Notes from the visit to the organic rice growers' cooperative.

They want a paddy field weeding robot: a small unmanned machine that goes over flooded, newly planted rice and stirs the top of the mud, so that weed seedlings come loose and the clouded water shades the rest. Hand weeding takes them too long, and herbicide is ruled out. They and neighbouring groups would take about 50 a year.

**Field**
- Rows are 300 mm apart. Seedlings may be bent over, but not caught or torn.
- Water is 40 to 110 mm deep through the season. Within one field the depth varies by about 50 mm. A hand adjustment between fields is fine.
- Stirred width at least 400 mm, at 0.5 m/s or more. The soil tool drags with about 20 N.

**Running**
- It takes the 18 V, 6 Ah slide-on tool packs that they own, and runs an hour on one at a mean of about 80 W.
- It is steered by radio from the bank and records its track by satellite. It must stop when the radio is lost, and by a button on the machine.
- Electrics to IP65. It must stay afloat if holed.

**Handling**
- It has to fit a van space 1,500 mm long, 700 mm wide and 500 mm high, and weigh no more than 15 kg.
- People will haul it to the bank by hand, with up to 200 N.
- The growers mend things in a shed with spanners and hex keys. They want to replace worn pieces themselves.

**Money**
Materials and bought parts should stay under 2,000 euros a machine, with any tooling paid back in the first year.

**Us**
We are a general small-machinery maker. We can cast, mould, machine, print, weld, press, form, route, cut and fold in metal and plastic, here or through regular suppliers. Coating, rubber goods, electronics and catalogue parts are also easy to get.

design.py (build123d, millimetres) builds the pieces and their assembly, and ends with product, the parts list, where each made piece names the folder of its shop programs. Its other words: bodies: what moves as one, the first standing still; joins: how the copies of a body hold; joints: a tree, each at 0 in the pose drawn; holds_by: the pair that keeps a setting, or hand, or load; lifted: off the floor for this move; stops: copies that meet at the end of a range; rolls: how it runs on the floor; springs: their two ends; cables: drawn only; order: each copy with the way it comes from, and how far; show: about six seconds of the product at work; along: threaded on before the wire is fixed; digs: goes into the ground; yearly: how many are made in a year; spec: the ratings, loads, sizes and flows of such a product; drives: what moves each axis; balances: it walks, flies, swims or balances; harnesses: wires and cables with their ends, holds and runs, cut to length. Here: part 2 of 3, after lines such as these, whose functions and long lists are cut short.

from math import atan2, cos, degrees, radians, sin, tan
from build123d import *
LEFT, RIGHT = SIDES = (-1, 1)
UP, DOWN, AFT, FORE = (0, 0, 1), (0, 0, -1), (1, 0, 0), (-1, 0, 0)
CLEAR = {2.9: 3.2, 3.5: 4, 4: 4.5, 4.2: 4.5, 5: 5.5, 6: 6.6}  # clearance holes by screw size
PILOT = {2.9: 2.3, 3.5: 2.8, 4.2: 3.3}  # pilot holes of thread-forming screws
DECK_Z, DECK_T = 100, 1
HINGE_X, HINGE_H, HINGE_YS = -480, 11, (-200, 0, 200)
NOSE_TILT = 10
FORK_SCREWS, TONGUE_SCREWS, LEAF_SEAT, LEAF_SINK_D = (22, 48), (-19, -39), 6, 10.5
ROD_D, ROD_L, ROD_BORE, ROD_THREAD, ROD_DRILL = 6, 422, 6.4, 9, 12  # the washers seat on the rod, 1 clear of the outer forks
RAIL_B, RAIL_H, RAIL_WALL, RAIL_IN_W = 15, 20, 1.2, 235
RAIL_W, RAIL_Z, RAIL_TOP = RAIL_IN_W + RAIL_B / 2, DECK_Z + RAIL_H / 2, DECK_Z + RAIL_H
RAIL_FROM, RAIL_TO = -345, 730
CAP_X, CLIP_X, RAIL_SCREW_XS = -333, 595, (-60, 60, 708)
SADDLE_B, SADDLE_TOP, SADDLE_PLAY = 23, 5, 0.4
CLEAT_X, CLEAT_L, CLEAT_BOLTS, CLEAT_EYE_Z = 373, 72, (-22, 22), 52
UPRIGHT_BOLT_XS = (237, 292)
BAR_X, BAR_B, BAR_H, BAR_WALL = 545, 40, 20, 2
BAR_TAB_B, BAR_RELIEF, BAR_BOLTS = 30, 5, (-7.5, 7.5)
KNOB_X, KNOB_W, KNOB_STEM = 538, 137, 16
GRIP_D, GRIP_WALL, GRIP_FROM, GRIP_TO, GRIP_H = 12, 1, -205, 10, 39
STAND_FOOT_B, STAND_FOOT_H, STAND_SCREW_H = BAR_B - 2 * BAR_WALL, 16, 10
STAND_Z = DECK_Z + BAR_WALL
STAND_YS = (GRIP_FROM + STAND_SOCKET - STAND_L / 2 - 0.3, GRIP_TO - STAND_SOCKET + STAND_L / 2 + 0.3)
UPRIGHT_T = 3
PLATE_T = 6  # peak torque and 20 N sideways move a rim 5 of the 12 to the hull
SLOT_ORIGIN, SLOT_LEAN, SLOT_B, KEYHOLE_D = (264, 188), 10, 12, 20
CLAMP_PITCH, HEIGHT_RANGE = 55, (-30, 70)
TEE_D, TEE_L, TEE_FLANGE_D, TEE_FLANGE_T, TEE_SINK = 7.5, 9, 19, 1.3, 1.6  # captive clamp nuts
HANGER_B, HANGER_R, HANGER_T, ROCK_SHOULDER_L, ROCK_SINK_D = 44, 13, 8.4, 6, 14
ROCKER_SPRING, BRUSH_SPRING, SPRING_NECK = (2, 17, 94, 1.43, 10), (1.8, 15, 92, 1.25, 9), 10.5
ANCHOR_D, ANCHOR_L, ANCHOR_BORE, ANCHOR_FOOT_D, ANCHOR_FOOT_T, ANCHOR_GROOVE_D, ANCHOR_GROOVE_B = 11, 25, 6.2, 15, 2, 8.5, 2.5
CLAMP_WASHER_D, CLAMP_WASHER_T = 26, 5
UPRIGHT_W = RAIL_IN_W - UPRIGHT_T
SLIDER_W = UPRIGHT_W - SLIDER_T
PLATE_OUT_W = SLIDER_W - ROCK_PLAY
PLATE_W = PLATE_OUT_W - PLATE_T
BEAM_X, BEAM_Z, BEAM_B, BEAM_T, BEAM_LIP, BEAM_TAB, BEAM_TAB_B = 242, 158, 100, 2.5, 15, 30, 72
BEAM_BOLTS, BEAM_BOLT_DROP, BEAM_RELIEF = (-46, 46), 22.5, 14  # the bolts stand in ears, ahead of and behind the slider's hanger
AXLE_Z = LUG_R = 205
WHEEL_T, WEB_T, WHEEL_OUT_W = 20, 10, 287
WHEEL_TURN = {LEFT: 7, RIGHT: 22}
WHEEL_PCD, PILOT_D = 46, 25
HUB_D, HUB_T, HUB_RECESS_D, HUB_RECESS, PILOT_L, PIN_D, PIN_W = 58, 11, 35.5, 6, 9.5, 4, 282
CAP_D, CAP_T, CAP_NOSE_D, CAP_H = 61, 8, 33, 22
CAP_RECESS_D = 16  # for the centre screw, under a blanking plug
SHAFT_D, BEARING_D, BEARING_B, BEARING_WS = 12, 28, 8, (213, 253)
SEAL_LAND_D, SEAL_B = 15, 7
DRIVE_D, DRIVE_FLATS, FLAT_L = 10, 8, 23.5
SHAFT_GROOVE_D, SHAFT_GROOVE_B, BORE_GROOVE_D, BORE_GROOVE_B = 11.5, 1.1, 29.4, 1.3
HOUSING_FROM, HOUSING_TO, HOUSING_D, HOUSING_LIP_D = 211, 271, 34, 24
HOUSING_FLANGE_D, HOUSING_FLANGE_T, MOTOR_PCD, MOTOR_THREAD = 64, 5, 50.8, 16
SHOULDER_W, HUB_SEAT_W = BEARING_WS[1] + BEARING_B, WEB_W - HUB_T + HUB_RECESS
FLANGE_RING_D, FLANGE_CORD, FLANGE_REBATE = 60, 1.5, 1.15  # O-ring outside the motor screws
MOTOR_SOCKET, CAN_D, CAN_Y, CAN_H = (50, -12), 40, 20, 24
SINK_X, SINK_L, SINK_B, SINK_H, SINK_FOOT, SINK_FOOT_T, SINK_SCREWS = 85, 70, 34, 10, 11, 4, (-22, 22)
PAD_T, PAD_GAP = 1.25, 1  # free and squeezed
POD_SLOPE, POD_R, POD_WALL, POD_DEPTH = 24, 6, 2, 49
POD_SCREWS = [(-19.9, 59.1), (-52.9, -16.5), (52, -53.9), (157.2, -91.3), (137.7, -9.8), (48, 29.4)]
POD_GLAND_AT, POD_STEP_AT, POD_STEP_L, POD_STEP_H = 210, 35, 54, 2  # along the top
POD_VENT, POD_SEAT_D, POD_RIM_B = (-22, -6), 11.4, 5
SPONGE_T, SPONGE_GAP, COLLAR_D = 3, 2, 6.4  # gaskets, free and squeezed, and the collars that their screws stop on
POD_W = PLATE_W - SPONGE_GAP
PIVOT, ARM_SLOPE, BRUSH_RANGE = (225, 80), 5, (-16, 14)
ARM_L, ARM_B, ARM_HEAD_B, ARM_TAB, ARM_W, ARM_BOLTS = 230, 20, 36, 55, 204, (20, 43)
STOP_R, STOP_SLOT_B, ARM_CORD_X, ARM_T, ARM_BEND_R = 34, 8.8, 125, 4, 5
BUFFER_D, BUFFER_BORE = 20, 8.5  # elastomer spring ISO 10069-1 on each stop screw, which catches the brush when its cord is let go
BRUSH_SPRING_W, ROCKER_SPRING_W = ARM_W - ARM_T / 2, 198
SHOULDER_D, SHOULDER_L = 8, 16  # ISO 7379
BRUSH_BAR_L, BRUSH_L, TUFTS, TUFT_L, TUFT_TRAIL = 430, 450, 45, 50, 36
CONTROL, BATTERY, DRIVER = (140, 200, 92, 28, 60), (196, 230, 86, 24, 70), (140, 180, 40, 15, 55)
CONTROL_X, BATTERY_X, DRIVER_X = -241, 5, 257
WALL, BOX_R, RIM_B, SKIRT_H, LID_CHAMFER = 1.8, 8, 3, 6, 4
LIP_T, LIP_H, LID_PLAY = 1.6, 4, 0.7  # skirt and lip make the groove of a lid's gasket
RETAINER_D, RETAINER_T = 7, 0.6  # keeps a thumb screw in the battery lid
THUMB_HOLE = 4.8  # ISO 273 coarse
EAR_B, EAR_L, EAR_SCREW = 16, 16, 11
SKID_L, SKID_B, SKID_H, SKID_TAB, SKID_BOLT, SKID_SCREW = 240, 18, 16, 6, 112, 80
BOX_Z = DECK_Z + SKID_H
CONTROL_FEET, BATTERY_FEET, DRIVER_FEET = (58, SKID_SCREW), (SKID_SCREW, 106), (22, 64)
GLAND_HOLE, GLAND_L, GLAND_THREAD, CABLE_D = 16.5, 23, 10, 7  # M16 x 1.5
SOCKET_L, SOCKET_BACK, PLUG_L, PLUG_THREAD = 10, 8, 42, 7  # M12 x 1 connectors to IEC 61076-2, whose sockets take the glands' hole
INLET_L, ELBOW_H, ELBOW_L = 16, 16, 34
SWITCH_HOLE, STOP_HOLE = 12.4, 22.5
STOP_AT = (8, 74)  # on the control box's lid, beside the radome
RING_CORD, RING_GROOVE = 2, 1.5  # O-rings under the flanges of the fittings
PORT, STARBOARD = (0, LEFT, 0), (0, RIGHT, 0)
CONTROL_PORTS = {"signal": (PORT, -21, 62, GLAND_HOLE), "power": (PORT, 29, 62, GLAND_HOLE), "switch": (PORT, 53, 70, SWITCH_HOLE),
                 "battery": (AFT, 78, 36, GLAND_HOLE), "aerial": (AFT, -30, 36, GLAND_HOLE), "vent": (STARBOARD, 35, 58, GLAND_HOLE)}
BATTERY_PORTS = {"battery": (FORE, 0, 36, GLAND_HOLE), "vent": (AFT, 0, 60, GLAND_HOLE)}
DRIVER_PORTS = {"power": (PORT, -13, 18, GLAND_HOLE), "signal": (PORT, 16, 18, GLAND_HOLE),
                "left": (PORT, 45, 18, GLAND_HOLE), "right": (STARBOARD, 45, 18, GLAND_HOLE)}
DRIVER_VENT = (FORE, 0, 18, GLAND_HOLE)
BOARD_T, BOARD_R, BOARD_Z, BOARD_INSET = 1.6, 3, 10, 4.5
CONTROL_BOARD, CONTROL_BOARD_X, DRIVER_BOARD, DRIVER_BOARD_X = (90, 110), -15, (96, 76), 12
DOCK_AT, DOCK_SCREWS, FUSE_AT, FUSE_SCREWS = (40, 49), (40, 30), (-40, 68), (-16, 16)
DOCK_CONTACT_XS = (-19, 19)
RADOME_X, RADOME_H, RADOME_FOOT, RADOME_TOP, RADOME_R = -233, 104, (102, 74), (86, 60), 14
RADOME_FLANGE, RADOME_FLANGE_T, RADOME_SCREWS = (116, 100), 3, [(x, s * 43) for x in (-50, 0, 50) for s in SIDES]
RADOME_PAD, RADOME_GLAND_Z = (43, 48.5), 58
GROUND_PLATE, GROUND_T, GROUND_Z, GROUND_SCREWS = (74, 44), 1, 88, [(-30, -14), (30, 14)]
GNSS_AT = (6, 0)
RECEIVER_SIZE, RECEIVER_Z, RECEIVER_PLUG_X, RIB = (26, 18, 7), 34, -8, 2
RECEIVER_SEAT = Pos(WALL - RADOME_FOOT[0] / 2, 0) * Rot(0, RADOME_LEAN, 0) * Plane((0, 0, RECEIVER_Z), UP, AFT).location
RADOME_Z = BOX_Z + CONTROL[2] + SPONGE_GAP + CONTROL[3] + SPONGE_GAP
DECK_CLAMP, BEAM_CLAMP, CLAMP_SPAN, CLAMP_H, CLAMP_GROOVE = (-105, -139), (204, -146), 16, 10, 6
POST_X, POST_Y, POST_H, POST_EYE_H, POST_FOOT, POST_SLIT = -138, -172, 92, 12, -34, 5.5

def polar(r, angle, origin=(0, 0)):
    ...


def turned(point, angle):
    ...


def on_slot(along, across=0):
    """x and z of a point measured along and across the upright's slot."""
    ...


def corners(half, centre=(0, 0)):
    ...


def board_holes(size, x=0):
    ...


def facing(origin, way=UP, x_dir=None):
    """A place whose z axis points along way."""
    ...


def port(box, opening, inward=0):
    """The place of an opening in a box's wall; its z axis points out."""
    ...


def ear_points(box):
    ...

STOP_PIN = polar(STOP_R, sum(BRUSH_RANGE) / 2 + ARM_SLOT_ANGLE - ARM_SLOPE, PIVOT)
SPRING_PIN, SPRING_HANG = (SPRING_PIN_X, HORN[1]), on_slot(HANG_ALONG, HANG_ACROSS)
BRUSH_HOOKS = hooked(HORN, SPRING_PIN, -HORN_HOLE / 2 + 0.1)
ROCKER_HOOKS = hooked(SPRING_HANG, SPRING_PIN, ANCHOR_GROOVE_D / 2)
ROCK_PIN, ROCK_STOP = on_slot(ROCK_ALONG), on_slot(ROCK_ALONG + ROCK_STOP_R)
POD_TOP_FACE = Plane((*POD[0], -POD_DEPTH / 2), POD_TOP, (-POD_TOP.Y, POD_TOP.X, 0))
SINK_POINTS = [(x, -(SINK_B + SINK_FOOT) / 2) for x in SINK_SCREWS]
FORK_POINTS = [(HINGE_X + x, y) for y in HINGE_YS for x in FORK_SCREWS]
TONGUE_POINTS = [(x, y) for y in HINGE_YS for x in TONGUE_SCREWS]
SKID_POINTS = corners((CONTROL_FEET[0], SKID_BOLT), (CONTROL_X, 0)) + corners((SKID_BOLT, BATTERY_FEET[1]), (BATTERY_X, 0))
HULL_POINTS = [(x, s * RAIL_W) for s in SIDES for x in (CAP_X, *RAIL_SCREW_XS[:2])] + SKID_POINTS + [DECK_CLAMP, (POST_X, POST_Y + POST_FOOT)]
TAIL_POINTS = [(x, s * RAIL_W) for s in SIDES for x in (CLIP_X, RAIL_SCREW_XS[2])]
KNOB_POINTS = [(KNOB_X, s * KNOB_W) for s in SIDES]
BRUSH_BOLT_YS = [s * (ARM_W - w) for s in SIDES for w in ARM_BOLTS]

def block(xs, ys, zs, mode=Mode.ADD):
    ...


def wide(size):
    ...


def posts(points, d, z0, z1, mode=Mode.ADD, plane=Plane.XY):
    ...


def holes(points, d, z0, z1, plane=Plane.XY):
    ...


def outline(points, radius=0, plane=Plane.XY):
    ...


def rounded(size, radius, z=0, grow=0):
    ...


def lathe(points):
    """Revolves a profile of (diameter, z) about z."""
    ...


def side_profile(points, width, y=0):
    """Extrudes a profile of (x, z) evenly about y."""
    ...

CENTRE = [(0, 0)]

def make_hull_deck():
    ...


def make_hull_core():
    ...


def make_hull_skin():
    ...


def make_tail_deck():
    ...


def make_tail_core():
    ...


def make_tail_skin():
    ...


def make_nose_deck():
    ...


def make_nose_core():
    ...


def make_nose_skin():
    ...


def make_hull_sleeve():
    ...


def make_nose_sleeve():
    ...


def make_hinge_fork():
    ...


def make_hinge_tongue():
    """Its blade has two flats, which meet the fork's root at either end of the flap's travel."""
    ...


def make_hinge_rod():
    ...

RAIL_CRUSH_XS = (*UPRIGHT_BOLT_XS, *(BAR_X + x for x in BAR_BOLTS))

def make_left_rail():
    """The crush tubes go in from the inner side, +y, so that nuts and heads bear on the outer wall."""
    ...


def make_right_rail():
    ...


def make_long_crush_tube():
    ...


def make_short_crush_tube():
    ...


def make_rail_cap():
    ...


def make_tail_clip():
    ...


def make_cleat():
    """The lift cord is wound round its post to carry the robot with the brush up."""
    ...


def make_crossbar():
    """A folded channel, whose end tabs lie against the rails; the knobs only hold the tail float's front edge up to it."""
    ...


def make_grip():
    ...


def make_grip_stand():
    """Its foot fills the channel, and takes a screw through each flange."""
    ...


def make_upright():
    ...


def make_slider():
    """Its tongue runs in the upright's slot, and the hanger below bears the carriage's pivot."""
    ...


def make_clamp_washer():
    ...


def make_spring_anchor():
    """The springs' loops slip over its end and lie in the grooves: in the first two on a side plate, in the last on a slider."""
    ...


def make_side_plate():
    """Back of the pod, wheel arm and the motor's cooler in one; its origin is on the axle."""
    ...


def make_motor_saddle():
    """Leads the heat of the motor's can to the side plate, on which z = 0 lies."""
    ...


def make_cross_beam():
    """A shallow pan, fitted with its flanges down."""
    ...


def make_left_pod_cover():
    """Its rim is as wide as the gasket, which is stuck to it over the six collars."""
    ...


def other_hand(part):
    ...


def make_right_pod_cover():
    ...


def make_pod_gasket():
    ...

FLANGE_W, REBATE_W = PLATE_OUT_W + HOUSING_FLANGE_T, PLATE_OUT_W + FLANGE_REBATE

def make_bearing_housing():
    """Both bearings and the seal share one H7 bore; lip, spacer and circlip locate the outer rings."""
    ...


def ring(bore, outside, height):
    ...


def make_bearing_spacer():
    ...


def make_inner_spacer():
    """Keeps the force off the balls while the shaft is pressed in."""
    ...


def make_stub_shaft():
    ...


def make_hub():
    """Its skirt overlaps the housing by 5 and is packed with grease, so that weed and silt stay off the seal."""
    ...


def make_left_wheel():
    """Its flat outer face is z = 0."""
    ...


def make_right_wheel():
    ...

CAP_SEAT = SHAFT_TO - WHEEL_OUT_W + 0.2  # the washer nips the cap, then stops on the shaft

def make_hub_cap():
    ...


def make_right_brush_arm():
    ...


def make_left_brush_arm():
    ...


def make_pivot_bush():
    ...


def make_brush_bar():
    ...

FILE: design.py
# ---------------------------------------------------------------- boxes

def box_body(box, feet, openings, bosses):
    """A tub with a sealing rim; the lid's screws lie outside the gasket, and the feet's holes are blind."""
    half, height = box[0] / 2, box[2]
    seat = height + SPONGE_GAP - SKIRT_H
    with BuildPart() as body:
        extrude(rounded(box, BOX_R), height - 2 * RIM_B)
        loft([rounded(box, BOX_R, height - 2 * RIM_B), rounded(box, BOX_R, height - RIM_B, RIM_B)], ruled=True)
        extrude(rounded(box, BOX_R, height - RIM_B, RIM_B), RIM_B)
        for s, y in corners((1, box[4])):
            side_profile([(s * half, seat - 11 - EAR_L), (s * (half + EAR_L), seat - 11), (s * (half + EAR_L), seat), (s * half, seat)], EAR_B, y)
        extrude(rounded(box, BOX_R, WALL, -WALL), height, mode=Mode.SUBTRACT)
        holes(ear_points(box), 5, seat - 9.5, seat)  # heat-set inserts M4
        posts(corners(feet), 10, WALL, 14)
        holes(corners(feet), PILOT[4.2], 0, 12)
        posts(bosses, 7.5, WALL, BOARD_Z)
        holes(bosses, PILOT[2.9], BOARD_Z - 8.5, BOARD_Z)
        for opening in openings.values():
            holes(CENTRE, opening[3], -WALL, 0, Plane(port(box, opening)))
    return body.part


def box_lid(box, bosses=(), buttons=()):
    """A cap whose skirt sheds water; the gasket is stuck into the groove between skirt and lip, whose floor is z = 0, and the ears stop on the tub's."""
    half, height, skirt, lip = box[0] / 2, box[3], RIM_B + LID_PLAY + WALL, LID_PLAY + LIP_T
    with BuildPart() as lid:
        extrude(rounded(box, BOX_R, -SKIRT_H, skirt), SKIRT_H + WALL)
        loft([rounded(box, BOX_R, WALL, skirt), rounded(box, BOX_R, WALL + skirt)], ruled=True)
        extrude(rounded(box, BOX_R, WALL + skirt), height - WALL - skirt)
        chamfer(lid.edges().group_by(Axis.Z)[-1], LID_CHAMFER)
        for s, y in corners((1, box[4])):
            side_profile([(s * half, -SKIRT_H), (s * (half + EAR_L), -SKIRT_H), (s * (half + EAR_L), 0), (s * half, 0)], EAR_B, y)
        extrude(rounded(box, BOX_R, -SKIRT_H, skirt - WALL), SKIRT_H, mode=Mode.SUBTRACT)
        extrude(rounded(box, BOX_R, -LIP_H, -WALL - LID_PLAY), LIP_H)
        with BuildPart(mode=Mode.SUBTRACT) as room:
            extrude(rounded(box, BOX_R, -LIP_H, -WALL - lip), LIP_H + 1)
            loft([rounded(box, BOX_R, 1, -WALL - lip), rounded(box, BOX_R, 1 + lip, -WALL)], ruled=True)
            extrude(rounded(box, BOX_R, 1 + lip, -WALL), height - WALL - lip - 1)
            chamfer(room.edges().group_by(Axis.Z)[-1], LID_CHAMFER - 1)
        holes(ear_points(box), CLEAR[4], -SKIRT_H, 0)
        if bosses:
            posts(bosses, 9, height - 11.5, height - WALL)
            holes(bosses, PILOT[3.5], height - 9.5, height)
        if buttons:
            holes(buttons, STOP_HOLE, height - WALL, height)
    return lid.part


FUSE_POINTS = [(FUSE_AT[0], FUSE_AT[1] + y) for y in FUSE_SCREWS]


def make_control_box():
    return box_body(CONTROL, CONTROL_FEET, CONTROL_PORTS, board_holes(CONTROL_BOARD, CONTROL_BOARD_X))


def make_control_lid():
    return box_lid(CONTROL, [(x + RADOME_X - CONTROL_X, y) for x, y in RADOME_SCREWS], [STOP_AT])


def make_battery_box():
    return box_body(BATTERY, BATTERY_FEET, BATTERY_PORTS, corners(DOCK_SCREWS, DOCK_AT) + FUSE_POINTS)


def make_battery_lid():
    with BuildPart() as lid:
        add(box_lid(BATTERY))
        holes(ear_points(BATTERY), THUMB_HOLE, -SKIRT_H, 0)
        holes(ear_points(BATTERY), RETAINER_D + 0.4, -SKIRT_H, RETAINER_T - SKIRT_H)
    return lid.part


def make_driver_box():
    return box_body(DRIVER, DRIVER_FEET, {**DRIVER_PORTS, "vent": DRIVER_VENT}, board_holes(DRIVER_BOARD, DRIVER_BOARD_X))


def make_driver_lid():
    return box_lid(DRIVER)


def lid_gasket(box):
    with BuildPart() as gasket:
        extrude(rounded(box, BOX_R, 0, RIM_B), SPONGE_T)
        extrude(rounded(box, BOX_R, 0, -WALL), SPONGE_T, mode=Mode.SUBTRACT)
    return gasket.part


def make_control_gasket():
    return lid_gasket(CONTROL)


def make_battery_gasket():
    return lid_gasket(BATTERY)


def make_driver_gasket():
    return lid_gasket(DRIVER)


def make_skid():
    half = [(SKID_L / 2, 0), (SKID_L / 2, SKID_TAB), (SKID_BOLT - 8, SKID_TAB), (SKID_BOLT - 14, SKID_H)]
    with BuildPart() as skid:
        side_profile(half + [(-x, z) for x, z in half[::-1]], SKID_B)
        fillet(skid.edges().filter_by(Axis.Z), 5)
        holes([(s * SKID_BOLT, 0) for s in SIDES], CLEAR[5], 0, SKID_TAB)
        holes([(s * SKID_SCREW, 0) for s in SIDES], CLEAR[4.2], 0, SKID_H)
        holes([(s * SKID_SCREW, 0) for s in SIDES], 9, 0, SKID_H - 5)
        block(wide(2 * SKID_SCREW - 16), wide(SKID_B - 2 * WALL), (0, SKID_H - 3), Mode.SUBTRACT)
    return skid.part


def make_radome():
    with BuildPart() as radome:
        loft([rounded(RADOME_FOOT, RADOME_R), rounded(RADOME_TOP, RADOME_R, RADOME_H - 3), rounded(RADOME_TOP, RADOME_R, RADOME_H, -3)], ruled=True)
        extrude(rounded(RADOME_FLANGE, 7), RADOME_FLANGE_T)
        loft([rounded(RADOME_FOOT, RADOME_R, 0, -WALL), rounded(RADOME_TOP, RADOME_R, RADOME_H - 4, -WALL),
              rounded(RADOME_TOP, RADOME_R, RADOME_H - WALL, -4)], ruled=True, mode=Mode.SUBTRACT)
        posts([(0, RADOME_GLAND_Z)], 28, *RADOME_PAD, plane=Plane.YZ)
        holes([(0, RADOME_GLAND_Z)], GLAND_HOLE, *RADOME_PAD, Plane.YZ)
        half, apart = RECEIVER_SIZE[0] / 2, (RECEIVER_SIZE[1] + RIB) / 2 + 0.2
        for s in SIDES:
            rib = outline([(-half - RIB - 1, -1), (half + RIB + 1, -1), (half, RIB), (-half, RIB)], plane=Plane.XZ.offset(s * apart))
            extrude(RECEIVER_SEAT * rib, RIB / 2, both=True)
        posts(GROUND_SCREWS, 7.5, GROUND_Z + GROUND_T, RADOME_H - 1)
        holes(GROUND_SCREWS, PILOT[2.9], GROUND_Z, GROUND_Z + 11)
        posts(RADOME_SCREWS, COLLAR_D, -SPONGE_GAP, 0)
        holes(RADOME_SCREWS, CLEAR[3.5], -SPONGE_GAP, RADOME_FLANGE_T)
    return radome.part


def make_radome_gasket():
    with BuildPart() as gasket:
        extrude(rounded(RADOME_FLANGE, 7, 0, -1), SPONGE_T)
        extrude(rounded(RADOME_FOOT, RADOME_R), SPONGE_T, mode=Mode.SUBTRACT)
        holes(RADOME_SCREWS, COLLAR_D + 0.2, 0, SPONGE_T)
    return gasket.part


def make_ground_plate():
    with BuildPart() as plate:
        with BuildSketch():
            RectangleRounded(*GROUND_PLATE, 8)
            with Locations(GNSS_AT):
                RectangleRounded(10, 20, 2, mode=Mode.SUBTRACT)
        extrude(amount=GROUND_T)
        holes(GROUND_SCREWS, CLEAR[2.9], 0, GROUND_T)
    return plate.part


def bare_board(size):
    with BuildPart() as board:
        extrude(rounded(size, BOARD_R), BOARD_T)
        holes(board_holes(size), CLEAR[2.9], 0, BOARD_T)
    return board.part


def make_control_board():
    return bare_board(CONTROL_BOARD)


def make_driver_board():
    return bare_board(DRIVER_BOARD)


def make_cable_clamp():
    """One of two like halves."""
    with BuildPart() as clamp:
        extrude(rounded((16, 2 * CLAMP_SPAN), 3), CLAMP_H)
        holes([(s * CLAMP_SPAN / 2, CLAMP_H) for s in SIDES], CLAMP_GROOVE, *wide(16), Plane.YZ)
        holes(CENTRE, CLEAR[5], 0, CLAMP_H)
    return clamp.part


def make_lead_post():
    """Keeps the aerial lead away from the spokes; the lead snaps into the eye, whose axis is z."""
    neck = POST_H - POST_EYE_H
    with BuildPart() as post:
        extrude(outline([(POST_FOOT - 9, 0), (-10, 0), (-10, neck), (8, neck), (8, POST_H), (-18, POST_H), (-24, SKID_TAB), (POST_FOOT - 9, SKID_TAB)], 2, Plane.YZ), 8, both=True)
        holes(CENTRE, CABLE_D, neck, POST_H)
        block((0, 8), wide(POST_SLIT), (neck, POST_H), Mode.SUBTRACT)
        holes([(0, POST_FOOT)], CLEAR[5], 0, SKID_TAB)
    return post.part


# ---------------------------------------------------------------- bought parts

def hexagon(flats, z0, z1, mode=Mode.ADD):
    with BuildSketch(Plane.XY.offset(z0)) as sketch:
        RegularPolygon(flats / 2, 6, major_radius=False)
    extrude(sketch.sketch, z1 - z0, mode=mode)


def make_button_screw(d, length):
    with BuildPart() as screw:
        lathe([(0, -length), (d, -length), (d, 0), (1.9 * d, 0), (1.9 * d, 0.1 * d), (1.5 * d, 0.35 * d), (0.8 * d, 0.55 * d), (0, 0.55 * d)])
        hexagon(0.6 * d, 0.1 * d, d, Mode.SUBTRACT)
    return screw.part


def make_cap_screw(length):
    """ISO 4762, M6."""
    with BuildPart() as screw:
        posts(CENTRE, 6, -length, 0)
        posts(CENTRE, 10, 0, 6)
        hexagon(5, 2.7, 6, Mode.SUBTRACT)
    return screw.part


def make_tapping_screw(d, length):
    with BuildPart() as screw:
        lathe([(0, -length), (0.2 * d, -length), (d, 0.8 * d - length), (d, 0), (1.9 * d, 0), (1.9 * d, 0.5 * d), (1.3 * d, 0.8 * d), (0, 0.8 * d)])
        for a, b in ((d, 0.2 * d), (0.2 * d, d)):
            block(wide(a), wide(b), (0.4 * d, d), Mode.SUBTRACT)
    return screw.part


def make_hex_tapping_screw(d, length):
    """With a hexagon washer head, which a spanner turns."""
    with BuildPart() as screw:
        lathe([(0, -length), (0.2 * d, -length), (d, 0.8 * d - length), (d, 0), (2.1 * d, 0), (2.1 * d, 0.2 * d), (0, 0.2 * d)])
        hexagon(1.6 * d, 0.1 * d, d)
    return screw.part


def make_shoulder_screw(length):
    """z = 0 is the shoulder's foot."""
    with BuildPart() as screw:
        posts(CENTRE, 6, -11, 0)
        posts(CENTRE, SHOULDER_D, 0, length)
        posts(CENTRE, 13, length, length + 5.5)
        hexagon(4, length + 2, length + 5.5, Mode.SUBTRACT)
    return screw.part


def make_thin_nut():
    """ISO 4035, M6."""
    with BuildPart() as nut:
        hexagon(10, 0, 3.2)
        holes(CENTRE, 6, 0, 3.2)
    return nut.part


def make_tee_nut():
    """z = 0 is the flange's bearing face."""
    with BuildPart() as nut:
        lathe([(6, -TEE_FLANGE_T), (TEE_FLANGE_D, -TEE_FLANGE_T), (TEE_FLANGE_D, 0), (TEE_D, 0), (TEE_D, TEE_L), (6, TEE_L)])
    return nut.part


def make_lock_nut():
    """ISO 7040, M5."""
    with BuildPart() as nut:
        hexagon(8, 0, 4.7)
        posts(CENTRE, 7.4, 4.7, 6.2)
        holes(CENTRE, 5, 0, 6.2)
    return nut.part


def make_insert():
    with BuildPart() as insert:
        posts(CENTRE, 5, -8, 0)
        holes(CENTRE, 4, -8, 0)
    return insert.part


def make_knob(d, length, head, stem):
    with BuildPart() as knob:
        lathe([(0, -length), (d, -length), (d, 0), (2 * d, 0), (2 * d, stem), (head, stem), (head, stem + 7), (head - 4, stem + 9), (0, stem + 9)])
        holes([polar(head / 2 + 0.8, a) for a in range(0, 360, 45)], 4, stem, stem + 9)
    return knob.part


def make_tube_plug():
    with BuildPart() as plug:
        block(wide(RAIL_B), wide(RAIL_H), (0, 10))
        fillet(plug.edges().group_by(Axis.Z)[-1], 5)
        block(wide(RAIL_B - 2 * RAIL_WALL), wide(RAIL_H - 2 * RAIL_WALL), (-12, 0))
    return plug.part


def make_hub_plug():
    """z = 0 is the underside of its head."""
    rib, bore = CAP_RECESS_D + 0.2, CAP_RECESS_D - 2.4
    with BuildPart() as plug:
        lathe([(0, 0), (bore, 0), (bore, -4), (rib - 1, -4), (rib, -3), (rib, 0), (19, 0), (19, 0.4), (17, 1), (0, 1)])
    return plug.part


def make_lip_seal():
    """The open side and the main lip face +z, toward the water; the second lip keeps the grease between them."""
    lip = SEAL_LAND_D - 0.3
    with BuildPart() as seal:
        lathe([(BEARING_D, SEAL_B), (BEARING_D, 0), (lip, 0), (lip, 0.5), (17, 2), (lip, 4.5), (lip, 5.5), (18, 6), (19, 2), (25, 2), (25, SEAL_B)])
    return seal.part


def make_circlip(bore, outside, thickness, gap):
    with BuildPart() as clip:
        add(ring(bore, outside, thickness))
        block((0, outside), wide(gap), (0, thickness), Mode.SUBTRACT)
    return clip.part


def make_left_gearmotor():
    """Window-lift pattern: worm case on three bosses, the can along x; z = 0 is the bosses' face."""
    bosses = [polar(MOTOR_PCD / 2, a) for a in (0, 120, 240)]
    x, y = MOTOR_SOCKET
    with BuildPart() as motor:
        posts(CENTRE, 60, -38, -10)
        posts(bosses, 11, -20, 0)
        for d, start, end in ((20, -18, 38), (CAN_D, 38, 128), (16, 128, 134)):
            posts([(CAN_Y, -CAN_H)], d, start, end, plane=Plane.YZ)
        block((20, x), (y - 8, y + 8), (-CAN_H - 7, 7 - CAN_H))
        holes(CENTRE, 22.1, -38, -10)
        holes(bosses, 6, -MOTOR_THREAD, 0)
    return motor.part


def make_right_gearmotor():
    return other_hand(make_left_gearmotor())


def make_thermal_pad():
    """As it lies in the saddle."""
    with BuildPart() as pad:
        posts([(0, CAN_H)], CAN_D + 2 * PAD_GAP, *wide(SINK_L), plane=Plane.YZ)
        holes([(0, CAN_H)], CAN_D + 2 * (PAD_GAP - PAD_T), *wide(SINK_L), Plane.YZ)
        block(wide(SINK_L), wide(SINK_B), (0, SINK_H), Mode.INTERSECT)
    return pad.part


def make_gearmotor_output():
    with BuildPart() as output:
        with BuildSketch(Plane.XY.offset(-38)):
            Circle(11)
            with BuildSketch(mode=Mode.SUBTRACT):
                Circle(DRIVE_D / 2)
                Rectangle(DRIVE_D, DRIVE_FLATS, mode=Mode.INTERSECT)
        extrude(amount=29)
    return output.part


def sealing_flange(d, way=1):
    """A flange round a threaded neck of diameter d, with a groove for its O-ring in the face z = 0."""
    posts(CENTRE, d + 7.5, *sorted((0, 2.6 * way)))
    with Locations((0, 0, min(0, way * RING_GROOVE))):
        add(ring(d, d + 5.2, RING_GROOVE), mode=Mode.SUBTRACT)


def make_o_ring(d, cord=RING_CORD, groove=RING_GROOVE):
    with BuildPart() as o_ring:
        with Locations((0, 0, groove / 2)):
            Torus((d + cord) / 2, cord / 2)
    return o_ring.part


def make_gland():
    with BuildPart() as gland:
        lathe([(0, -GLAND_THREAD), (16, -GLAND_THREAD), (16, 16), (18.5, 16), (17, 20), (12, GLAND_L), (0, GLAND_L)])
        hexagon(19, 0, 4)
        hexagon(19, 7, 16)
        sealing_flange(16)
        holes(CENTRE, CABLE_D, 0, GLAND_L)
        holes(CENTRE, 10, -GLAND_THREAD, 7)
    return gland.part


def make_socket():
    """Female, fitted from inside with its leads on; z = 0 is the wall's inner face."""
    with BuildPart() as socket:
        lathe([(0, -SOCKET_BACK), (13, -SOCKET_BACK), (13, -2), (16, -2), (16, SOCKET_L), (0, SOCKET_L)])
        sealing_flange(16, way=-1)
        holes(CENTRE, 12, SOCKET_L - PLUG_THREAD - 1, SOCKET_L)
    return socket.part


def make_inlet():
    """Male, fitted like the socket."""
    with BuildPart() as inlet:
        lathe([(0, -SOCKET_BACK), (13, -SOCKET_BACK), (13, -2), (16, -2), (16, INLET_L / 2), (12, INLET_L / 2), (12, INLET_L), (0, INLET_L)])
        sealing_flange(16, way=-1)
    return inlet.part


def make_plug():
    """Male and straight; z = 0 is the socket's mouth."""
    with BuildPart() as plug:
        lathe([(0, -PLUG_THREAD), (12, -PLUG_THREAD), (12, 0), (19, 0), (19, 11), (17, 11), (17, 30), (14, 33), (12, PLUG_L), (0, PLUG_L)])
        holes([polar(10, a) for a in range(0, 360, 30)], 2.4, 0, 11)
    return plug.part


def make_elbow_plug():
    """Female; z = 0 is the inlet's mouth, and the cable leaves along -x."""
    with BuildPart() as plug:
        lathe([(0, 0), (12, 0), (12, -PLUG_THREAD), (19, -PLUG_THREAD), (19, 4), (17, 4), (17, ELBOW_H + 9), (0, ELBOW_H + 9)])
        holes([polar(10, a) for a in range(0, 360, 30)], 2.4, -PLUG_THREAD, 4)
        posts([(0, ELBOW_H)], 14, -ELBOW_L, 0, plane=Plane.YZ)
    return plug.part


def make_panel_nut(d):
    with BuildPart() as nut:
        hexagon(d + 4, 0, 4)
        holes(CENTRE, d, 0, 4)
    return nut.part


def make_vent():
    with BuildPart() as vent:
        posts(CENTRE, 16, -GLAND_THREAD, 8)
        hexagon(19, 0, 5)
        sealing_flange(16)
        holes(CENTRE, 9, -GLAND_THREAD, 4)
    return vent.part


def make_main_switch():
    """z = 0 is the wall's inner face."""
    with BuildPart() as switch:
        block(wide(16), wide(28), (-18, 0))
        lathe([(0, 0), (12, 0), (12, 10), (6, 14), (7.5, 24), (4, 26), (0, 26)])
        sealing_flange(12, way=-1)
    return switch.part


def make_stop_button():
    with BuildPart() as button:
        lathe([(0, -32), (20, -32), (20, -12), (22, -12), (22, 0), (30, 0), (30, 5), (18, 5), (18, 13), (32, 13), (32, 19), (22, 23), (0, 24)])
        sealing_flange(22)
    return button.part


def make_battery_dock():
    """The pack slides on from -y, over a T-rail, until its latch drops into the notch."""
    with BuildPart() as dock:
        block(wide(90), (-45, 50), (0, 1.6))
        side_profile([(-34, 0), (34, 0), (34, 8), (20, 8), (20, 11), (25, 11), (25, 15), (-25, 15), (-25, 11), (-20, 11), (-20, 8), (-34, 8)], 90)
        block(wide(68), (40, 50), (0, 24))
        block(wide(20), (-41, -35), (14, 15), Mode.SUBTRACT)
        holes(corners(DOCK_SCREWS), CLEAR[2.9], 0, 2)
        contact_slots()
    return dock.part


def make_dock_contact():
    with BuildPart() as blade:
        block(wide(0.8), (26, 47), (16, 22))
    return blade.part


def contact_slots():
    with Locations(*[(x, 0) for x in DOCK_CONTACT_XS]):
        add(make_dock_contact(), mode=Mode.SUBTRACT)


def make_battery():
    with BuildPart() as pack:
        block(wide(75), (-73, 40), (8, 70))
        fillet(pack.edges().group_by(Axis.Z)[-1], 8)
        block(wide(40.4), (-47, 40), (8, 12), Mode.SUBTRACT)
        block(wide(50.4), (-47, 40), (10.9, 15.1), Mode.SUBTRACT)
        extrude(outline([(-41, 15.1), (-41, 14.3), (-39, 14.3), (-36, 15.1)], plane=Plane.YZ), 9, both=True)
        contact_slots()
    return pack.part


def make_fuse_holder():
    with BuildPart() as holder:
        block(wide(14), wide(42), (0, 1.6))
        block(wide(36), wide(18), (0, 20))
        block(wide(19), wide(5), (20, 30))
        holes([(0, y) for y in FUSE_SCREWS], CLEAR[2.9], 0, 2)
    return holder.part


def make_gnss_module():
    with BuildPart() as module:
        block(wide(28), wide(28), (0, 5))
        block(wide(25), wide(25), (5, 9))
        block(wide(6), wide(16), (-4, 0))
    return module.part


def make_receiver():
    with BuildPart() as receiver:
        Box(*RECEIVER_SIZE, align=(Align.CENTER, Align.CENTER, Align.MIN))
    return receiver.part


def make_extension_spring(sizes, hooks, crossed=False):
    """At its fitted length; z = 0 is where the first loop bears."""
    (wire, outside, *_), length = sizes, (hooks[1] - hooks[0]).length
    r, inside = (outside - wire) / 2, outside / 2 - wire
    with BuildPart() as spring:
        with Locations((0, 0, inside + SPRING_NECK)):
            add(ring(2 * inside, outside, length - 2 * (inside + SPRING_NECK)))
        for end in (Pos(0, 0, inside) * Rot(0, 0, 90 * crossed), Pos(0, 0, length - inside) * FLIP):
            with Locations(end * Plane.YZ.location):
                Torus(r, wire / 2)
            posts([(0, r)], 0.9 * wire, 0, SPRING_NECK, plane=Plane(end))
    return spring.part


def make_strip_brush():
    """Nylon tufts in an angled aluminium holder; x = 0 is the face on the bar."""
    root = Plane((2, 0, -14), (0, 1, 0), (sin(radians(TUFT_TRAIL)), 0, -cos(radians(TUFT_TRAIL))))
    with BuildPart() as brush:
        block((0, 1.5), wide(BRUSH_L), (-14, RAIL_H / 2))
        with Locations(root.location * Pos(0, 0, 3)):
            Box(BRUSH_L, 8, 8)
        posts([((k - (TUFTS - 1) / 2) * BRUSH_L / TUFTS, 0) for k in range(TUFTS)], 4.5, 0, TUFT_L, plane=root)
        holes([(y, 0) for y in BRUSH_BOLT_YS], CLEAR[5], 0, 1.5, Plane.YZ)
    return brush.part


# ---------------------------------------------------------------- places

def outward(s, point, w, turn=0):
    """At x and z on side s, w from the centre plane, with z pointing out."""
    return facing((point[0], s * w, point[1]), (0, s, 0), (cos(radians(turn)), 0, sin(radians(turn))))


def inward(s, point, w, turn=0):
    return outward(s, point, w, turn) * FLIP


def sheet_at(s, w, thickness, z=0):
    """A flat piece drawn in x and z, whose inner face is w from the centre plane."""
    return facing((0, s * (w + thickness / 2) + thickness / 2, z), PORT)


def pod(s, w=0, turn=-POD_SLOPE):
    return outward(s, (0, AXLE_Z), w, turn)


def wheel(s, w=0):
    return pod(s, w, WHEEL_TURN[s])


def pod_port(s):
    at, way = POD_TOP_FACE.from_local_coords((POD_GLAND_AT, 0)), POD_TOP_FACE.z_dir
    return facing((at.X, s * (POD_W + at.Z), AXLE_Z + at.Y), (way.X, 0, way.Y))


def under_can(s):
    """On the side plate's inner face, with z toward the motor's can and y up."""
    x, z = turned((SINK_X, CAN_Y), -POD_SLOPE)
    return inward(s, (x, AXLE_Z + z), PLATE_W, 90 - s * 90 - POD_SLOPE)


def hook_at(s, hook, w):
    return [round(hook.X, 2), s * w, round(hook.Y, 2)]


def on_spring(s, hooks, w):
    way = hooks[1] - hooks[0]
    return facing(hook_at(s, hooks[0], w), (way.X, 0, way.Y))


def lid_at(place, box, z=0):
    return place * Pos(0, 0, box[2] + SPONGE_GAP + z)


FLIP = Rot(180, 0, 0)
HINGE_AT = Pos(HINGE_X, 0, DECK_Z + HINGE_H)
NOSE_AT = HINGE_AT * Rot(0, NOSE_TILT, 0)
NOSE_DECK = NOSE_AT * Pos(0, 0, -HINGE_H - DECK_T)
DECK = Pos(0, 0, DECK_Z - DECK_T)

CONTROL_AT, BATTERY_AT, DRIVER_AT = Pos(CONTROL_X, 0, BOX_Z), Pos(BATTERY_X, 0, BOX_Z), Pos(DRIVER_X, 0, BEAM_Z)
RADOME_AT = Pos(RADOME_X, 0, RADOME_Z)
DOCK, FUSE = BATTERY_AT * Pos(*DOCK_AT, BOARD_Z), BATTERY_AT * Pos(*FUSE_AT, BOARD_Z)
GNSS, RECEIVER = RADOME_AT * Pos(*GNSS_AT, GROUND_Z + GROUND_T), RADOME_AT * RECEIVER_SEAT
SWITCH, STOP = CONTROL_AT * port(CONTROL, CONTROL_PORTS["switch"], WALL), lid_at(CONTROL_AT, CONTROL, CONTROL[3]) * Pos(*STOP_AT)
ARM_AT = Pos(PIVOT[0], 0, PIVOT[1]) * Rot(0, ARM_SLOPE, 0)
SOCKETS = {"power": CONTROL_AT * port(CONTROL, CONTROL_PORTS["power"], WALL),
           **{name: DRIVER_AT * port(DRIVER, DRIVER_PORTS[name], WALL) for name in ("left", "right")},
           **{name: CONTROL_AT * port(CONTROL, CONTROL_PORTS[name], WALL) for name in ("signal", "battery", "aerial")}}
POWER_OUTLETS, INLETS = ("power", "left", "right"), ("battery", "aerial")
PLUGS = {name: place * Pos(0, 0, INLET_L if name in INLETS else SOCKET_L) for name, place in SOCKETS.items()}
GLANDS = {"battery": BATTERY_AT * port(BATTERY, BATTERY_PORTS["battery"]), **{name: DRIVER_AT * port(DRIVER, DRIVER_PORTS[name]) for name in ("power", "signal")},
          "left": pod_port(LEFT), "right": pod_port(RIGHT), "aerial": RADOME_AT * facing((RADOME_PAD[1], 0, RADOME_GLAND_Z), AFT)}
GLAND_WALLS = {"left": POD_WALL, "right": POD_WALL, "aerial": RADOME_PAD[1] - RADOME_PAD[0]}
VENTS = {"control": CONTROL_AT * port(CONTROL, CONTROL_PORTS["vent"]), "battery": BATTERY_AT * port(BATTERY, BATTERY_PORTS["vent"]), "driver": DRIVER_AT * port(DRIVER, DRIVER_VENT),
         **{name: inward(s, (POD_VENT[0], AXLE_Z + POD_VENT[1]), POD_W - POD_DEPTH) for name, s in (("left", LEFT), ("right", RIGHT))}}
CLAMPS = [Pos(*DECK_CLAMP, DECK_Z), Pos(*BEAM_CLAMP, BEAM_Z)]
BOXES = [(CONTROL_AT, CONTROL), (DRIVER_AT, DRIVER), (BATTERY_AT, BATTERY)]

if __name__ == "__main__":
    def copies(piece, places):
        return [place * piece for place in places]

    m5_nut, thin_nut = make_lock_nut(), make_thin_nut()
    wheel_bolts = [wheel(s, WHEEL_OUT_W) * Pos(*polar(WHEEL_PCD / 2, a)) for s in SIDES for a in range(0, 360, 90)]
    motor_bolts = [pod(s, FLANGE_W) * Pos(*polar(MOTOR_PCD / 2, a)) for s in SIDES for a in (0, 120, 240)]
    clamp_points = [(s, on_slot(along)) for s in SIDES for along in (0, CLAMP_PITCH)]
    beam_points = [(s, (BEAM_X + x, BEAM_Z - BEAM_BOLT_DROP)) for s in SIDES for x in BEAM_BOLTS]
    foot_points = [(s, (x, RAIL_Z)) for s in SIDES for x in UPRIGHT_BOLT_XS]
    bar_points = [(s, (BAR_X + x, RAIL_Z)) for s in SIDES for x in BAR_BOLTS]
    arm_points = [(s, point) for s in SIDES for point in (PIVOT, STOP_PIN)]
    anchors = [inward(s, point, w) for s in SIDES for point, w in ((SPRING_PIN, PLATE_W), (SPRING_HANG, SLIDER_W))]
    rock_points = [(s, point) for s in SIDES for point in (ROCK_PIN, ROCK_STOP)]
    rod_ends = [HINGE_AT * outward(s, (0, 0), ROD_L / 2) for s in SIDES]
    assembly = Compound(children=[
        DECK * make_hull_deck(),  # Hull deck-1
        DECK * make_hull_core(),  # Hull core-1
        DECK * make_hull_skin(),  # Hull skin-1
        DECK * make_tail_deck(),  # Tail deck-1
        DECK * make_tail_core(),  # Tail core-1
        DECK * make_tail_skin(),  # Tail skin-1
        NOSE_DECK * make_nose_deck(),  # Nose deck-1
        NOSE_DECK * make_nose_core(),  # Nose core-1
        NOSE_DECK * make_nose_skin(),  # Nose skin-1
        *copies(make_hull_sleeve(), [Pos(x, y, DECK_Z) for x, y in HULL_POINTS + TAIL_POINTS]),  # Hull sleeve
        *copies(make_nose_sleeve(), [NOSE_DECK * Pos(x, y, DECK_T) for x, y in TONGUE_POINTS]),  # Nose sleeve
        *copies(make_nose_sleeve(), [Pos(x, y, DECK_Z) for x, y in FORK_POINTS + KNOB_POINTS]),  # Nose sleeve
        *copies(make_hinge_fork(), [HINGE_AT * Pos(0, y) for y in HINGE_YS]),  # Hinge fork
        *copies(make_hinge_tongue(), [NOSE_AT * Pos(0, y) for y in HINGE_YS]),  # Hinge tongue
        *copies(make_button_screw(5, 16), [Pos(x, y, DECK_Z + LEAF_SEAT) for x, y in FORK_POINTS]),  # Fork screw
        *copies(make_button_screw(5, 16), [NOSE_DECK * Pos(x, y, DECK_T + LEAF_SEAT) for x, y in TONGUE_POINTS]),  # Tongue screw
        HINGE_AT * Rot(90, 0, 0) * make_hinge_rod(),  # Hinge rod-1
        *copies(ring(3.2, 9, 0.8), rod_ends),  # Rod washer
        *copies(make_button_screw(3, 8), [end * Pos(0, 0, 0.8) for end in rod_ends]),  # Rod screw
        Pos(0, -RAIL_W, RAIL_Z) * make_left_rail(),  # Left rail-1
        Pos(0, RAIL_W, RAIL_Z) * make_right_rail(),  # Right rail-1
        *copies(make_long_crush_tube(), [Pos(x, s * RAIL_W, DECK_Z) for s in SIDES for x in RAIL_SCREW_XS]),  # Long crush tube
        *copies(make_short_crush_tube(), [outward(s, (x, RAIL_Z), RAIL_IN_W) for s in SIDES for x in RAIL_CRUSH_XS]),  # Short crush tube
        *copies(make_rail_cap(), [Pos(CAP_X, s * RAIL_W, DECK_Z) for s in SIDES]),  # Rail cap
        *copies(make_tail_clip(), [Pos(CLIP_X, s * RAIL_W, DECK_Z) for s in SIDES]),  # Tail clip
        *copies(make_tube_plug(), [facing((RAIL_TO, s * RAIL_W, RAIL_Z), AFT) for s in SIDES] + [ARM_AT * outward(s, (ARM_L + RAIL_B / 2, 0), BRUSH_BAR_L / 2) for s in SIDES]),  # Tube plug
        *copies(make_button_screw(5, 30), [Pos(x, s * RAIL_W, RAIL_TOP) for s in SIDES for x in RAIL_SCREW_XS]),  # Rail screw
        *copies(make_button_screw(5, 35), [Pos(x, s * RAIL_W, RAIL_TOP + SADDLE_TOP) for s in SIDES for x in (CAP_X, CLIP_X)]),  # Saddle screw
        Pos(CLEAT_X, -RAIL_W, DECK_Z) * make_cleat(),  # Cleat-1
        *copies(make_button_screw(5, 30), [outward(LEFT, (CLEAT_X + x, RAIL_Z), RAIL_W + SADDLE_B / 2) for x in CLEAT_BOLTS]),  # Cleat screw
        *copies(m5_nut, [inward(LEFT, (CLEAT_X + x, RAIL_Z), RAIL_W - SADDLE_B / 2) for x in CLEAT_BOLTS]),  # Cleat nut
        Pos(BAR_X, 0, DECK_Z) * make_crossbar(),  # Crossbar-1
        *copies(make_button_screw(5, 25), [outward(s, point, RAIL_IN_W + RAIL_B) for s, point in bar_points]),  # Crossbar screw
        *copies(m5_nut, [inward(s, point, RAIL_IN_W - BAR_WALL) for s, point in bar_points]),  # Crossbar nut
        *copies(make_knob(5, 12, 20, KNOB_STEM), [Pos(x, y, STAND_Z) for x, y in KNOB_POINTS]),  # Crossbar knob
        *copies(make_grip_stand(), [Pos(BAR_X, y, STAND_Z) * Rot(0, 0, turn) for y, turn in zip(STAND_YS, (0, 180))]),  # Grip stand
        facing((BAR_X, GRIP_FROM, STAND_Z + GRIP_H), STARBOARD) * make_grip(),  # Grip-1
        *copies(make_hex_tapping_screw(3.5, 13), [facing((BAR_X + s * BAR_B / 2, y, STAND_Z + STAND_SCREW_H), (s, 0, 0)) for s in SIDES for y in STAND_YS]),  # Stand screw
        *copies(make_upright(), [sheet_at(s, UPRIGHT_W, UPRIGHT_T) for s in SIDES]),  # Upright
        *copies(make_button_screw(5, 25), [inward(s, point, UPRIGHT_W) for s, point in foot_points]),  # Upright screw
        *copies(m5_nut, [outward(s, point, RAIL_IN_W + RAIL_B) for s, point in foot_points]),  # Upright nut
        *copies(make_slider(), [outward(s, SLOT_ORIGIN, SLIDER_W, 90 + s * 90 - SLOT_LEAN) for s in SIDES]),  # Slider
        *copies(make_clamp_washer(), [outward(s, point, RAIL_IN_W) for s, point in clamp_points]),  # Clamp washer
        *copies(make_cap_screw(16), [outward(s, point, RAIL_IN_W + CLAMP_WASHER_T) for s, point in clamp_points]),  # Clamp screw
        *copies(make_tee_nut(), [outward(s, point, SLIDER_W + TEE_SINK) for s, point in clamp_points]),  # Clamp nut
        *copies(make_shoulder_screw(ROCK_SHOULDER_L), [outward(s, point, PLATE_OUT_W) for s, point in rock_points]),  # Rock screw
        *copies(thin_nut, [inward(s, point, PLATE_W) for s, point in rock_points]),  # Rock nut
        *copies(make_side_plate(), [sheet_at(s, PLATE_W, PLATE_T, AXLE_Z) for s in SIDES]),  # Side plate
        Pos(BEAM_X, 0, BEAM_Z) * FLIP * make_cross_beam(),  # Cross beam-1
        *copies(make_button_screw(5, 16), [outward(s, point, PLATE_OUT_W) for s, point in beam_points]),  # Beam screw
        *copies(m5_nut, [inward(s, point, PLATE_W - BEAM_T) for s, point in beam_points]),  # Beam nut
        *copies(make_bearing_housing(), [pod(s) for s in SIDES]),  # Bearing housing
        *copies(ring(17.2, BEARING_D, BEARING_B), [pod(s, w) for s in SIDES for w in BEARING_WS]),  # Bearing outer ring
        *copies(ring(SHAFT_D, 17.1, BEARING_B), [wheel(s, w) for s in SIDES for w in BEARING_WS]),  # Bearing inner ring
        *copies(make_bearing_spacer(), [pod(s, BEARING_WS[0] + BEARING_B) for s in SIDES]),  # Bearing spacer
        *copies(make_inner_spacer(), [wheel(s, BEARING_WS[0] + BEARING_B) for s in SIDES]),  # Inner spacer
        *copies(make_o_ring(FLANGE_RING_D, FLANGE_CORD, FLANGE_REBATE), [pod(s, PLATE_OUT_W) for s in SIDES]),  # Flange seal
        *copies(make_circlip(24, BORE_GROOVE_D, 1.2, 7), [pod(s, SHOULDER_W) for s in SIDES]),  # Bore circlip
        *copies(make_circlip(SHAFT_GROOVE_D, 15.5, 1, 2), [wheel(s, BEARING_WS[0] - 1) for s in SIDES]),  # Shaft circlip
        *copies(make_lip_seal(), [pod(s, HOUSING_TO - SEAL_B) for s in SIDES]),  # Lip seal
        *copies(make_stub_shaft(), [wheel(s) for s in SIDES]),  # Stub shaft
        *copies(make_motor_saddle(), [under_can(s) for s in SIDES]),  # Motor saddle
        *copies(make_button_screw(4, 10), [under_can(s) * Pos(x, y, SINK_FOOT_T) for s in SIDES for x, y in SINK_POINTS]),  # Motor saddle screw
        *copies(make_thermal_pad(), [under_can(s) for s in SIDES]),  # Thermal pad
        pod(LEFT, PLATE_W) * make_left_gearmotor(),  # Left gearmotor-1
        pod(RIGHT, PLATE_W) * make_right_gearmotor(),  # Right gearmotor-1
        wheel(LEFT, PLATE_W) * make_gearmotor_output(),  # Left gearmotor output-1
        wheel(RIGHT, PLATE_W) * make_gearmotor_output(),  # Right gearmotor output-1
        *copies(ring(6.1, 11, 1), motor_bolts),  # Bonded seal
        *copies(make_cap_screw(25), [place * Pos(0, 0, 1) for place in motor_bolts]),  # Motor screw
        *copies(make_pod_gasket(), [sheet_at(s, POD_W, SPONGE_T, AXLE_Z) for s in SIDES]),  # Pod gasket
        pod(LEFT, POD_W, 0) * make_left_pod_cover(),  # Left pod cover-1
        pod(RIGHT, POD_W, 0) * make_right_pod_cover(),  # Right pod cover-1
        *copies(make_hex_tapping_screw(3.5, 16), [outward(s, (x, AXLE_Z + z), PLATE_OUT_W) for s in SIDES for x, z in POD_SCREWS]),  # Pod screw
        *copies(make_hub(), [wheel(s) for s in SIDES]),  # Hub
        *copies(ring(2.4, PIN_D, 24), [wheel(s, PIN_W) * facing((0, -12, 0), STARBOARD) for s in SIDES]),  # Hub pin
        wheel(LEFT, WHEEL_OUT_W) * make_left_wheel(),  # Left wheel-1
        wheel(RIGHT, WHEEL_OUT_W) * make_right_wheel(),  # Right wheel-1
        *copies(ring(5.3, 10, 1), wheel_bolts),  # Wheel washer
        *copies(make_button_screw(5, 20), [place * Pos(0, 0, 1) for place in wheel_bolts]),  # Wheel screw
        *copies(make_hub_cap(), [wheel(s, WHEEL_OUT_W) for s in SIDES]),  # Hub cap
        *copies(ring(5.3, 15, 1.2), [wheel(s, WHEEL_OUT_W + CAP_SEAT) for s in SIDES]),  # Hub cap washer
        *copies(make_button_screw(5, 10), [wheel(s, WHEEL_OUT_W + CAP_SEAT + 1.2) for s in SIDES]),  # Hub cap screw
        *copies(make_hub_plug(), [wheel(s, WHEEL_OUT_W + CAP_H) for s in SIDES]),  # Hub plug
        inward(LEFT, PIVOT, ARM_W, -ARM_SLOPE) * make_left_brush_arm(),  # Left brush arm-1
        inward(RIGHT, PIVOT, ARM_W, -ARM_SLOPE) * make_right_brush_arm(),  # Right brush arm-1
        *copies(make_spring_anchor(), anchors),  # Spring anchor
        *copies(make_cap_screw(35), [place * Pos(0, 0, ANCHOR_L) for place in anchors]),  # Anchor screw
        *copies(thin_nut, [outward(s, SPRING_PIN, PLATE_OUT_W) for s in SIDES]),  # Anchor nut
        *copies(make_tee_nut(), [inward(s, SPRING_HANG, UPRIGHT_W - TEE_SINK) for s in SIDES]),  # Anchor tee nut
        *copies(make_extension_spring(BRUSH_SPRING, BRUSH_HOOKS, True), [on_spring(s, BRUSH_HOOKS, BRUSH_SPRING_W) for s in SIDES]),  # Brush spring
        *copies(make_extension_spring(ROCKER_SPRING, ROCKER_HOOKS), [on_spring(s, ROCKER_HOOKS, ROCKER_SPRING_W) for s in SIDES]),  # Rocker spring
        *copies(make_pivot_bush(), [inward(s, PIVOT, ARM_W) for s in SIDES]),  # Pivot bush
        *copies(ring(BUFFER_BORE, BUFFER_D, SHOULDER_L), [inward(s, STOP_PIN, PLATE_W) for s in SIDES]),  # Stop buffer
        *copies(make_shoulder_screw(SHOULDER_L), [inward(s, point, PLATE_W) for s, point in arm_points]),  # Shoulder screw
        *copies(thin_nut, [outward(s, point, PLATE_OUT_W) for s, point in arm_points]),  # Pivot nut
        ARM_AT * Pos(ARM_L + RAIL_B / 2, 0) * make_brush_bar(),  # Brush bar-1
        *copies(make_short_crush_tube(), [ARM_AT * facing((ARM_L + RAIL_B, y, 0), FORE) for y in BRUSH_BOLT_YS]),  # Short crush tube
        ARM_AT * Pos(ARM_L + RAIL_B, 0) * make_strip_brush(),  # Strip brush-1
        *copies(make_button_screw(5, 30), [ARM_AT * facing((ARM_L + RAIL_B + 1.5, y, 0), AFT) for y in BRUSH_BOLT_YS]),  # Brush screw
        *copies(m5_nut, [ARM_AT * facing((ARM_L - ARM_T, y, 0), FORE) for y in BRUSH_BOLT_YS]),  # Brush nut
        *copies(make_skid(), [Pos(CONTROL_X + s * CONTROL_FEET[0], 0, DECK_Z) * Rot(0, 0, 90) for s in SIDES] + [Pos(BATTERY_X, s * BATTERY_FEET[1], DECK_Z) for s in SIDES]),  # Skid
        *copies(make_button_screw(5, 16), [Pos(x, y, DECK_Z + SKID_TAB) for x, y in SKID_POINTS + [(POST_X, POST_Y + POST_FOOT)]]),  # Deck screw
        *copies(make_tapping_screw(4.2, 16), [place * Pos(x, y, -5) * FLIP for place, feet in ((CONTROL_AT, CONTROL_FEET), (BATTERY_AT, BATTERY_FEET)) for x, y in corners(feet)]),  # Skid screw
        *copies(make_hex_tapping_screw(4.2, 13), [DRIVER_AT * Pos(x, y, -BEAM_T) * FLIP for x, y in corners(DRIVER_FEET)]),  # Driver box screw
        CONTROL_AT * make_control_box(),  # Control box-1
        lid_at(CONTROL_AT, CONTROL, -SPONGE_T) * make_control_gasket(),  # Control gasket-1
        lid_at(CONTROL_AT, CONTROL) * make_control_lid(),  # Control lid-1
        BATTERY_AT * make_battery_box(),  # Battery box-1
        lid_at(BATTERY_AT, BATTERY, -SPONGE_T) * make_battery_gasket(),  # Battery gasket-1
        lid_at(BATTERY_AT, BATTERY) * make_battery_lid(),  # Battery lid-1
        DRIVER_AT * make_driver_box(),  # Driver box-1
        lid_at(DRIVER_AT, DRIVER, -SPONGE_T) * make_driver_gasket(),  # Driver gasket-1
        lid_at(DRIVER_AT, DRIVER) * make_driver_lid(),  # Driver lid-1
        *copies(make_insert(), [lid_at(place, box, -SKIRT_H) * Pos(x, y) for place, box in BOXES for x, y in ear_points(box)]),  # Insert
        *copies(make_button_screw(4, 12), [lid_at(place, box) * Pos(x, y) for place, box in BOXES[:2] for x, y in ear_points(box)]),  # Lid screw
        *copies(make_knob(4, 12, 12, 4), [lid_at(BATTERY_AT, BATTERY) * Pos(x, y) for x, y in ear_points(BATTERY)]),  # Thumb screw
        *copies(ring(4, RETAINER_D, RETAINER_T), [lid_at(BATTERY_AT, BATTERY, -SKIRT_H) * Pos(x, y) for x, y in ear_points(BATTERY)]),  # Retaining washer
        *copies(make_gland(), GLANDS.values()),  # Gland
        *copies(make_panel_nut(16), [place * Pos(0, 0, -GLAND_WALLS.get(name, WALL)) * FLIP for name, place in GLANDS.items()]),  # Gland nut
        *copies(make_o_ring(16), GLANDS.values()),  # Gland seal
        *copies(make_vent(), VENTS.values()),  # Vent
        *copies(make_panel_nut(16), [place * Pos(0, 0, -WALL) * FLIP for place in VENTS.values()]),  # Panel nut
        *copies(make_o_ring(16), VENTS.values()),  # Panel seal
        *copies(make_socket(), [SOCKETS[name] for name in POWER_OUTLETS]),  # Power socket
        SOCKETS["signal"] * make_socket(),  # Signal socket-1
        SOCKETS["battery"] * make_inlet(),  # Supply inlet-1
        SOCKETS["aerial"] * make_inlet(),  # Aerial inlet-1
        *copies(make_panel_nut(16), [place * Pos(0, 0, WALL) for place in SOCKETS.values()]),  # Socket nut
        *copies(make_o_ring(16), [place * FLIP for place in SOCKETS.values()]),  # Socket seal
        *copies(make_plug(), [PLUGS[name] for name in POWER_OUTLETS]),  # Power plug
        PLUGS["signal"] * make_plug(),  # Signal plug-1
        PLUGS["battery"] * make_elbow_plug(),  # Supply plug-1
        PLUGS["aerial"] * make_elbow_plug(),  # Aerial plug-1
        SWITCH * make_main_switch(),  # Main switch-1
        SWITCH * Pos(0, 0, WALL) * make_panel_nut(12),  # Switch nut-1
        SWITCH * FLIP * make_o_ring(12),  # Switch seal-1
        STOP * make_o_ring(22),  # Button seal-1
        STOP * make_stop_button(),  # Stop button-1
        STOP * Pos(0, 0, -WALL) * FLIP * make_panel_nut(22),  # Stop nut-1
        CONTROL_AT * Pos(CONTROL_BOARD_X, 0, BOARD_Z) * make_control_board(),  # Control board-1
        DRIVER_AT * Pos(DRIVER_BOARD_X, 0, BOARD_Z) * make_driver_board(),  # Driver board-1
        *copies(make_tapping_screw(2.9, 9.5), [CONTROL_AT * Pos(x, y, BOARD_Z + BOARD_T) for x, y in board_holes(CONTROL_BOARD, CONTROL_BOARD_X)]),  # Board screw
        *copies(make_tapping_screw(2.9, 9.5), [DRIVER_AT * Pos(x, y, BOARD_Z + BOARD_T) for x, y in board_holes(DRIVER_BOARD, DRIVER_BOARD_X)]),  # Board screw
        DOCK * make_battery_dock(),  # Battery dock-1
        *copies(make_dock_contact(), [DOCK * Pos(x, 0) for x in DOCK_CONTACT_XS]),  # Dock contact
        DOCK * make_battery(),  # Battery-1
        FUSE * make_fuse_holder(),  # Fuse holder-1
        *copies(make_tapping_screw(2.9, 9.5), [BATTERY_AT * Pos(x, y, BOARD_Z + 1.6) for x, y in corners(DOCK_SCREWS, DOCK_AT) + FUSE_POINTS]),  # Dock screw
        RADOME_AT * make_radome(),  # Radome-1
        RADOME_AT * Pos(0, 0, -SPONGE_T) * make_radome_gasket(),  # Radome gasket-1
        *copies(make_hex_tapping_screw(3.5, 13), [RADOME_AT * Pos(x, y, RADOME_FLANGE_T) for x, y in RADOME_SCREWS]),  # Radome screw
        RADOME_AT * Pos(0, 0, GROUND_Z) * make_ground_plate(),  # Ground plate-1
        *copies(make_tapping_screw(2.9, 9.5), [RADOME_AT * Pos(x, y, GROUND_Z) * FLIP for x, y in GROUND_SCREWS]),  # Ground plate screw
        GNSS * make_gnss_module(),  # GNSS module-1
        RECEIVER * make_receiver(),  # Radio receiver-1
        *copies(make_cable_clamp(), [place * half for place in CLAMPS for half in (Pos(0, 0, 0), Pos(0, 0, 2 * CLAMP_H) * FLIP)]),  # Cable clamp
        *copies(make_button_screw(5, 30), [place * Pos(0, 0, 2 * CLAMP_H) for place in CLAMPS]),  # Cable clamp screw
        CLAMPS[1] * Pos(0, 0, -BEAM_T) * FLIP * m5_nut,  # Cable clamp nut-1
        Pos(POST_X, POST_Y, DECK_Z) * make_lead_post(),  # Lead post-1
    ])


# ---------------------------------------------------------------- product

def each(name, last, first=1):
    return [f"{name}-{k}" for k in range(first, last + 1)]


def made(material, finish, *names):
    return {name: {"folder": name.lower().replace(" ", "_"), "material": material, "finish": finish} for name in names}


def standard(part, *names):
    return {name: {"bought": part, "finish": "stainless steel", "material": "stainless steel 304"} for name in names}


def bought(part, finish, material, grams, *threads, **more):
    return {"bought": part, "finish": finish, "material": material, "grams": grams, **({"threads": list(threads)} if threads else {}), **more}
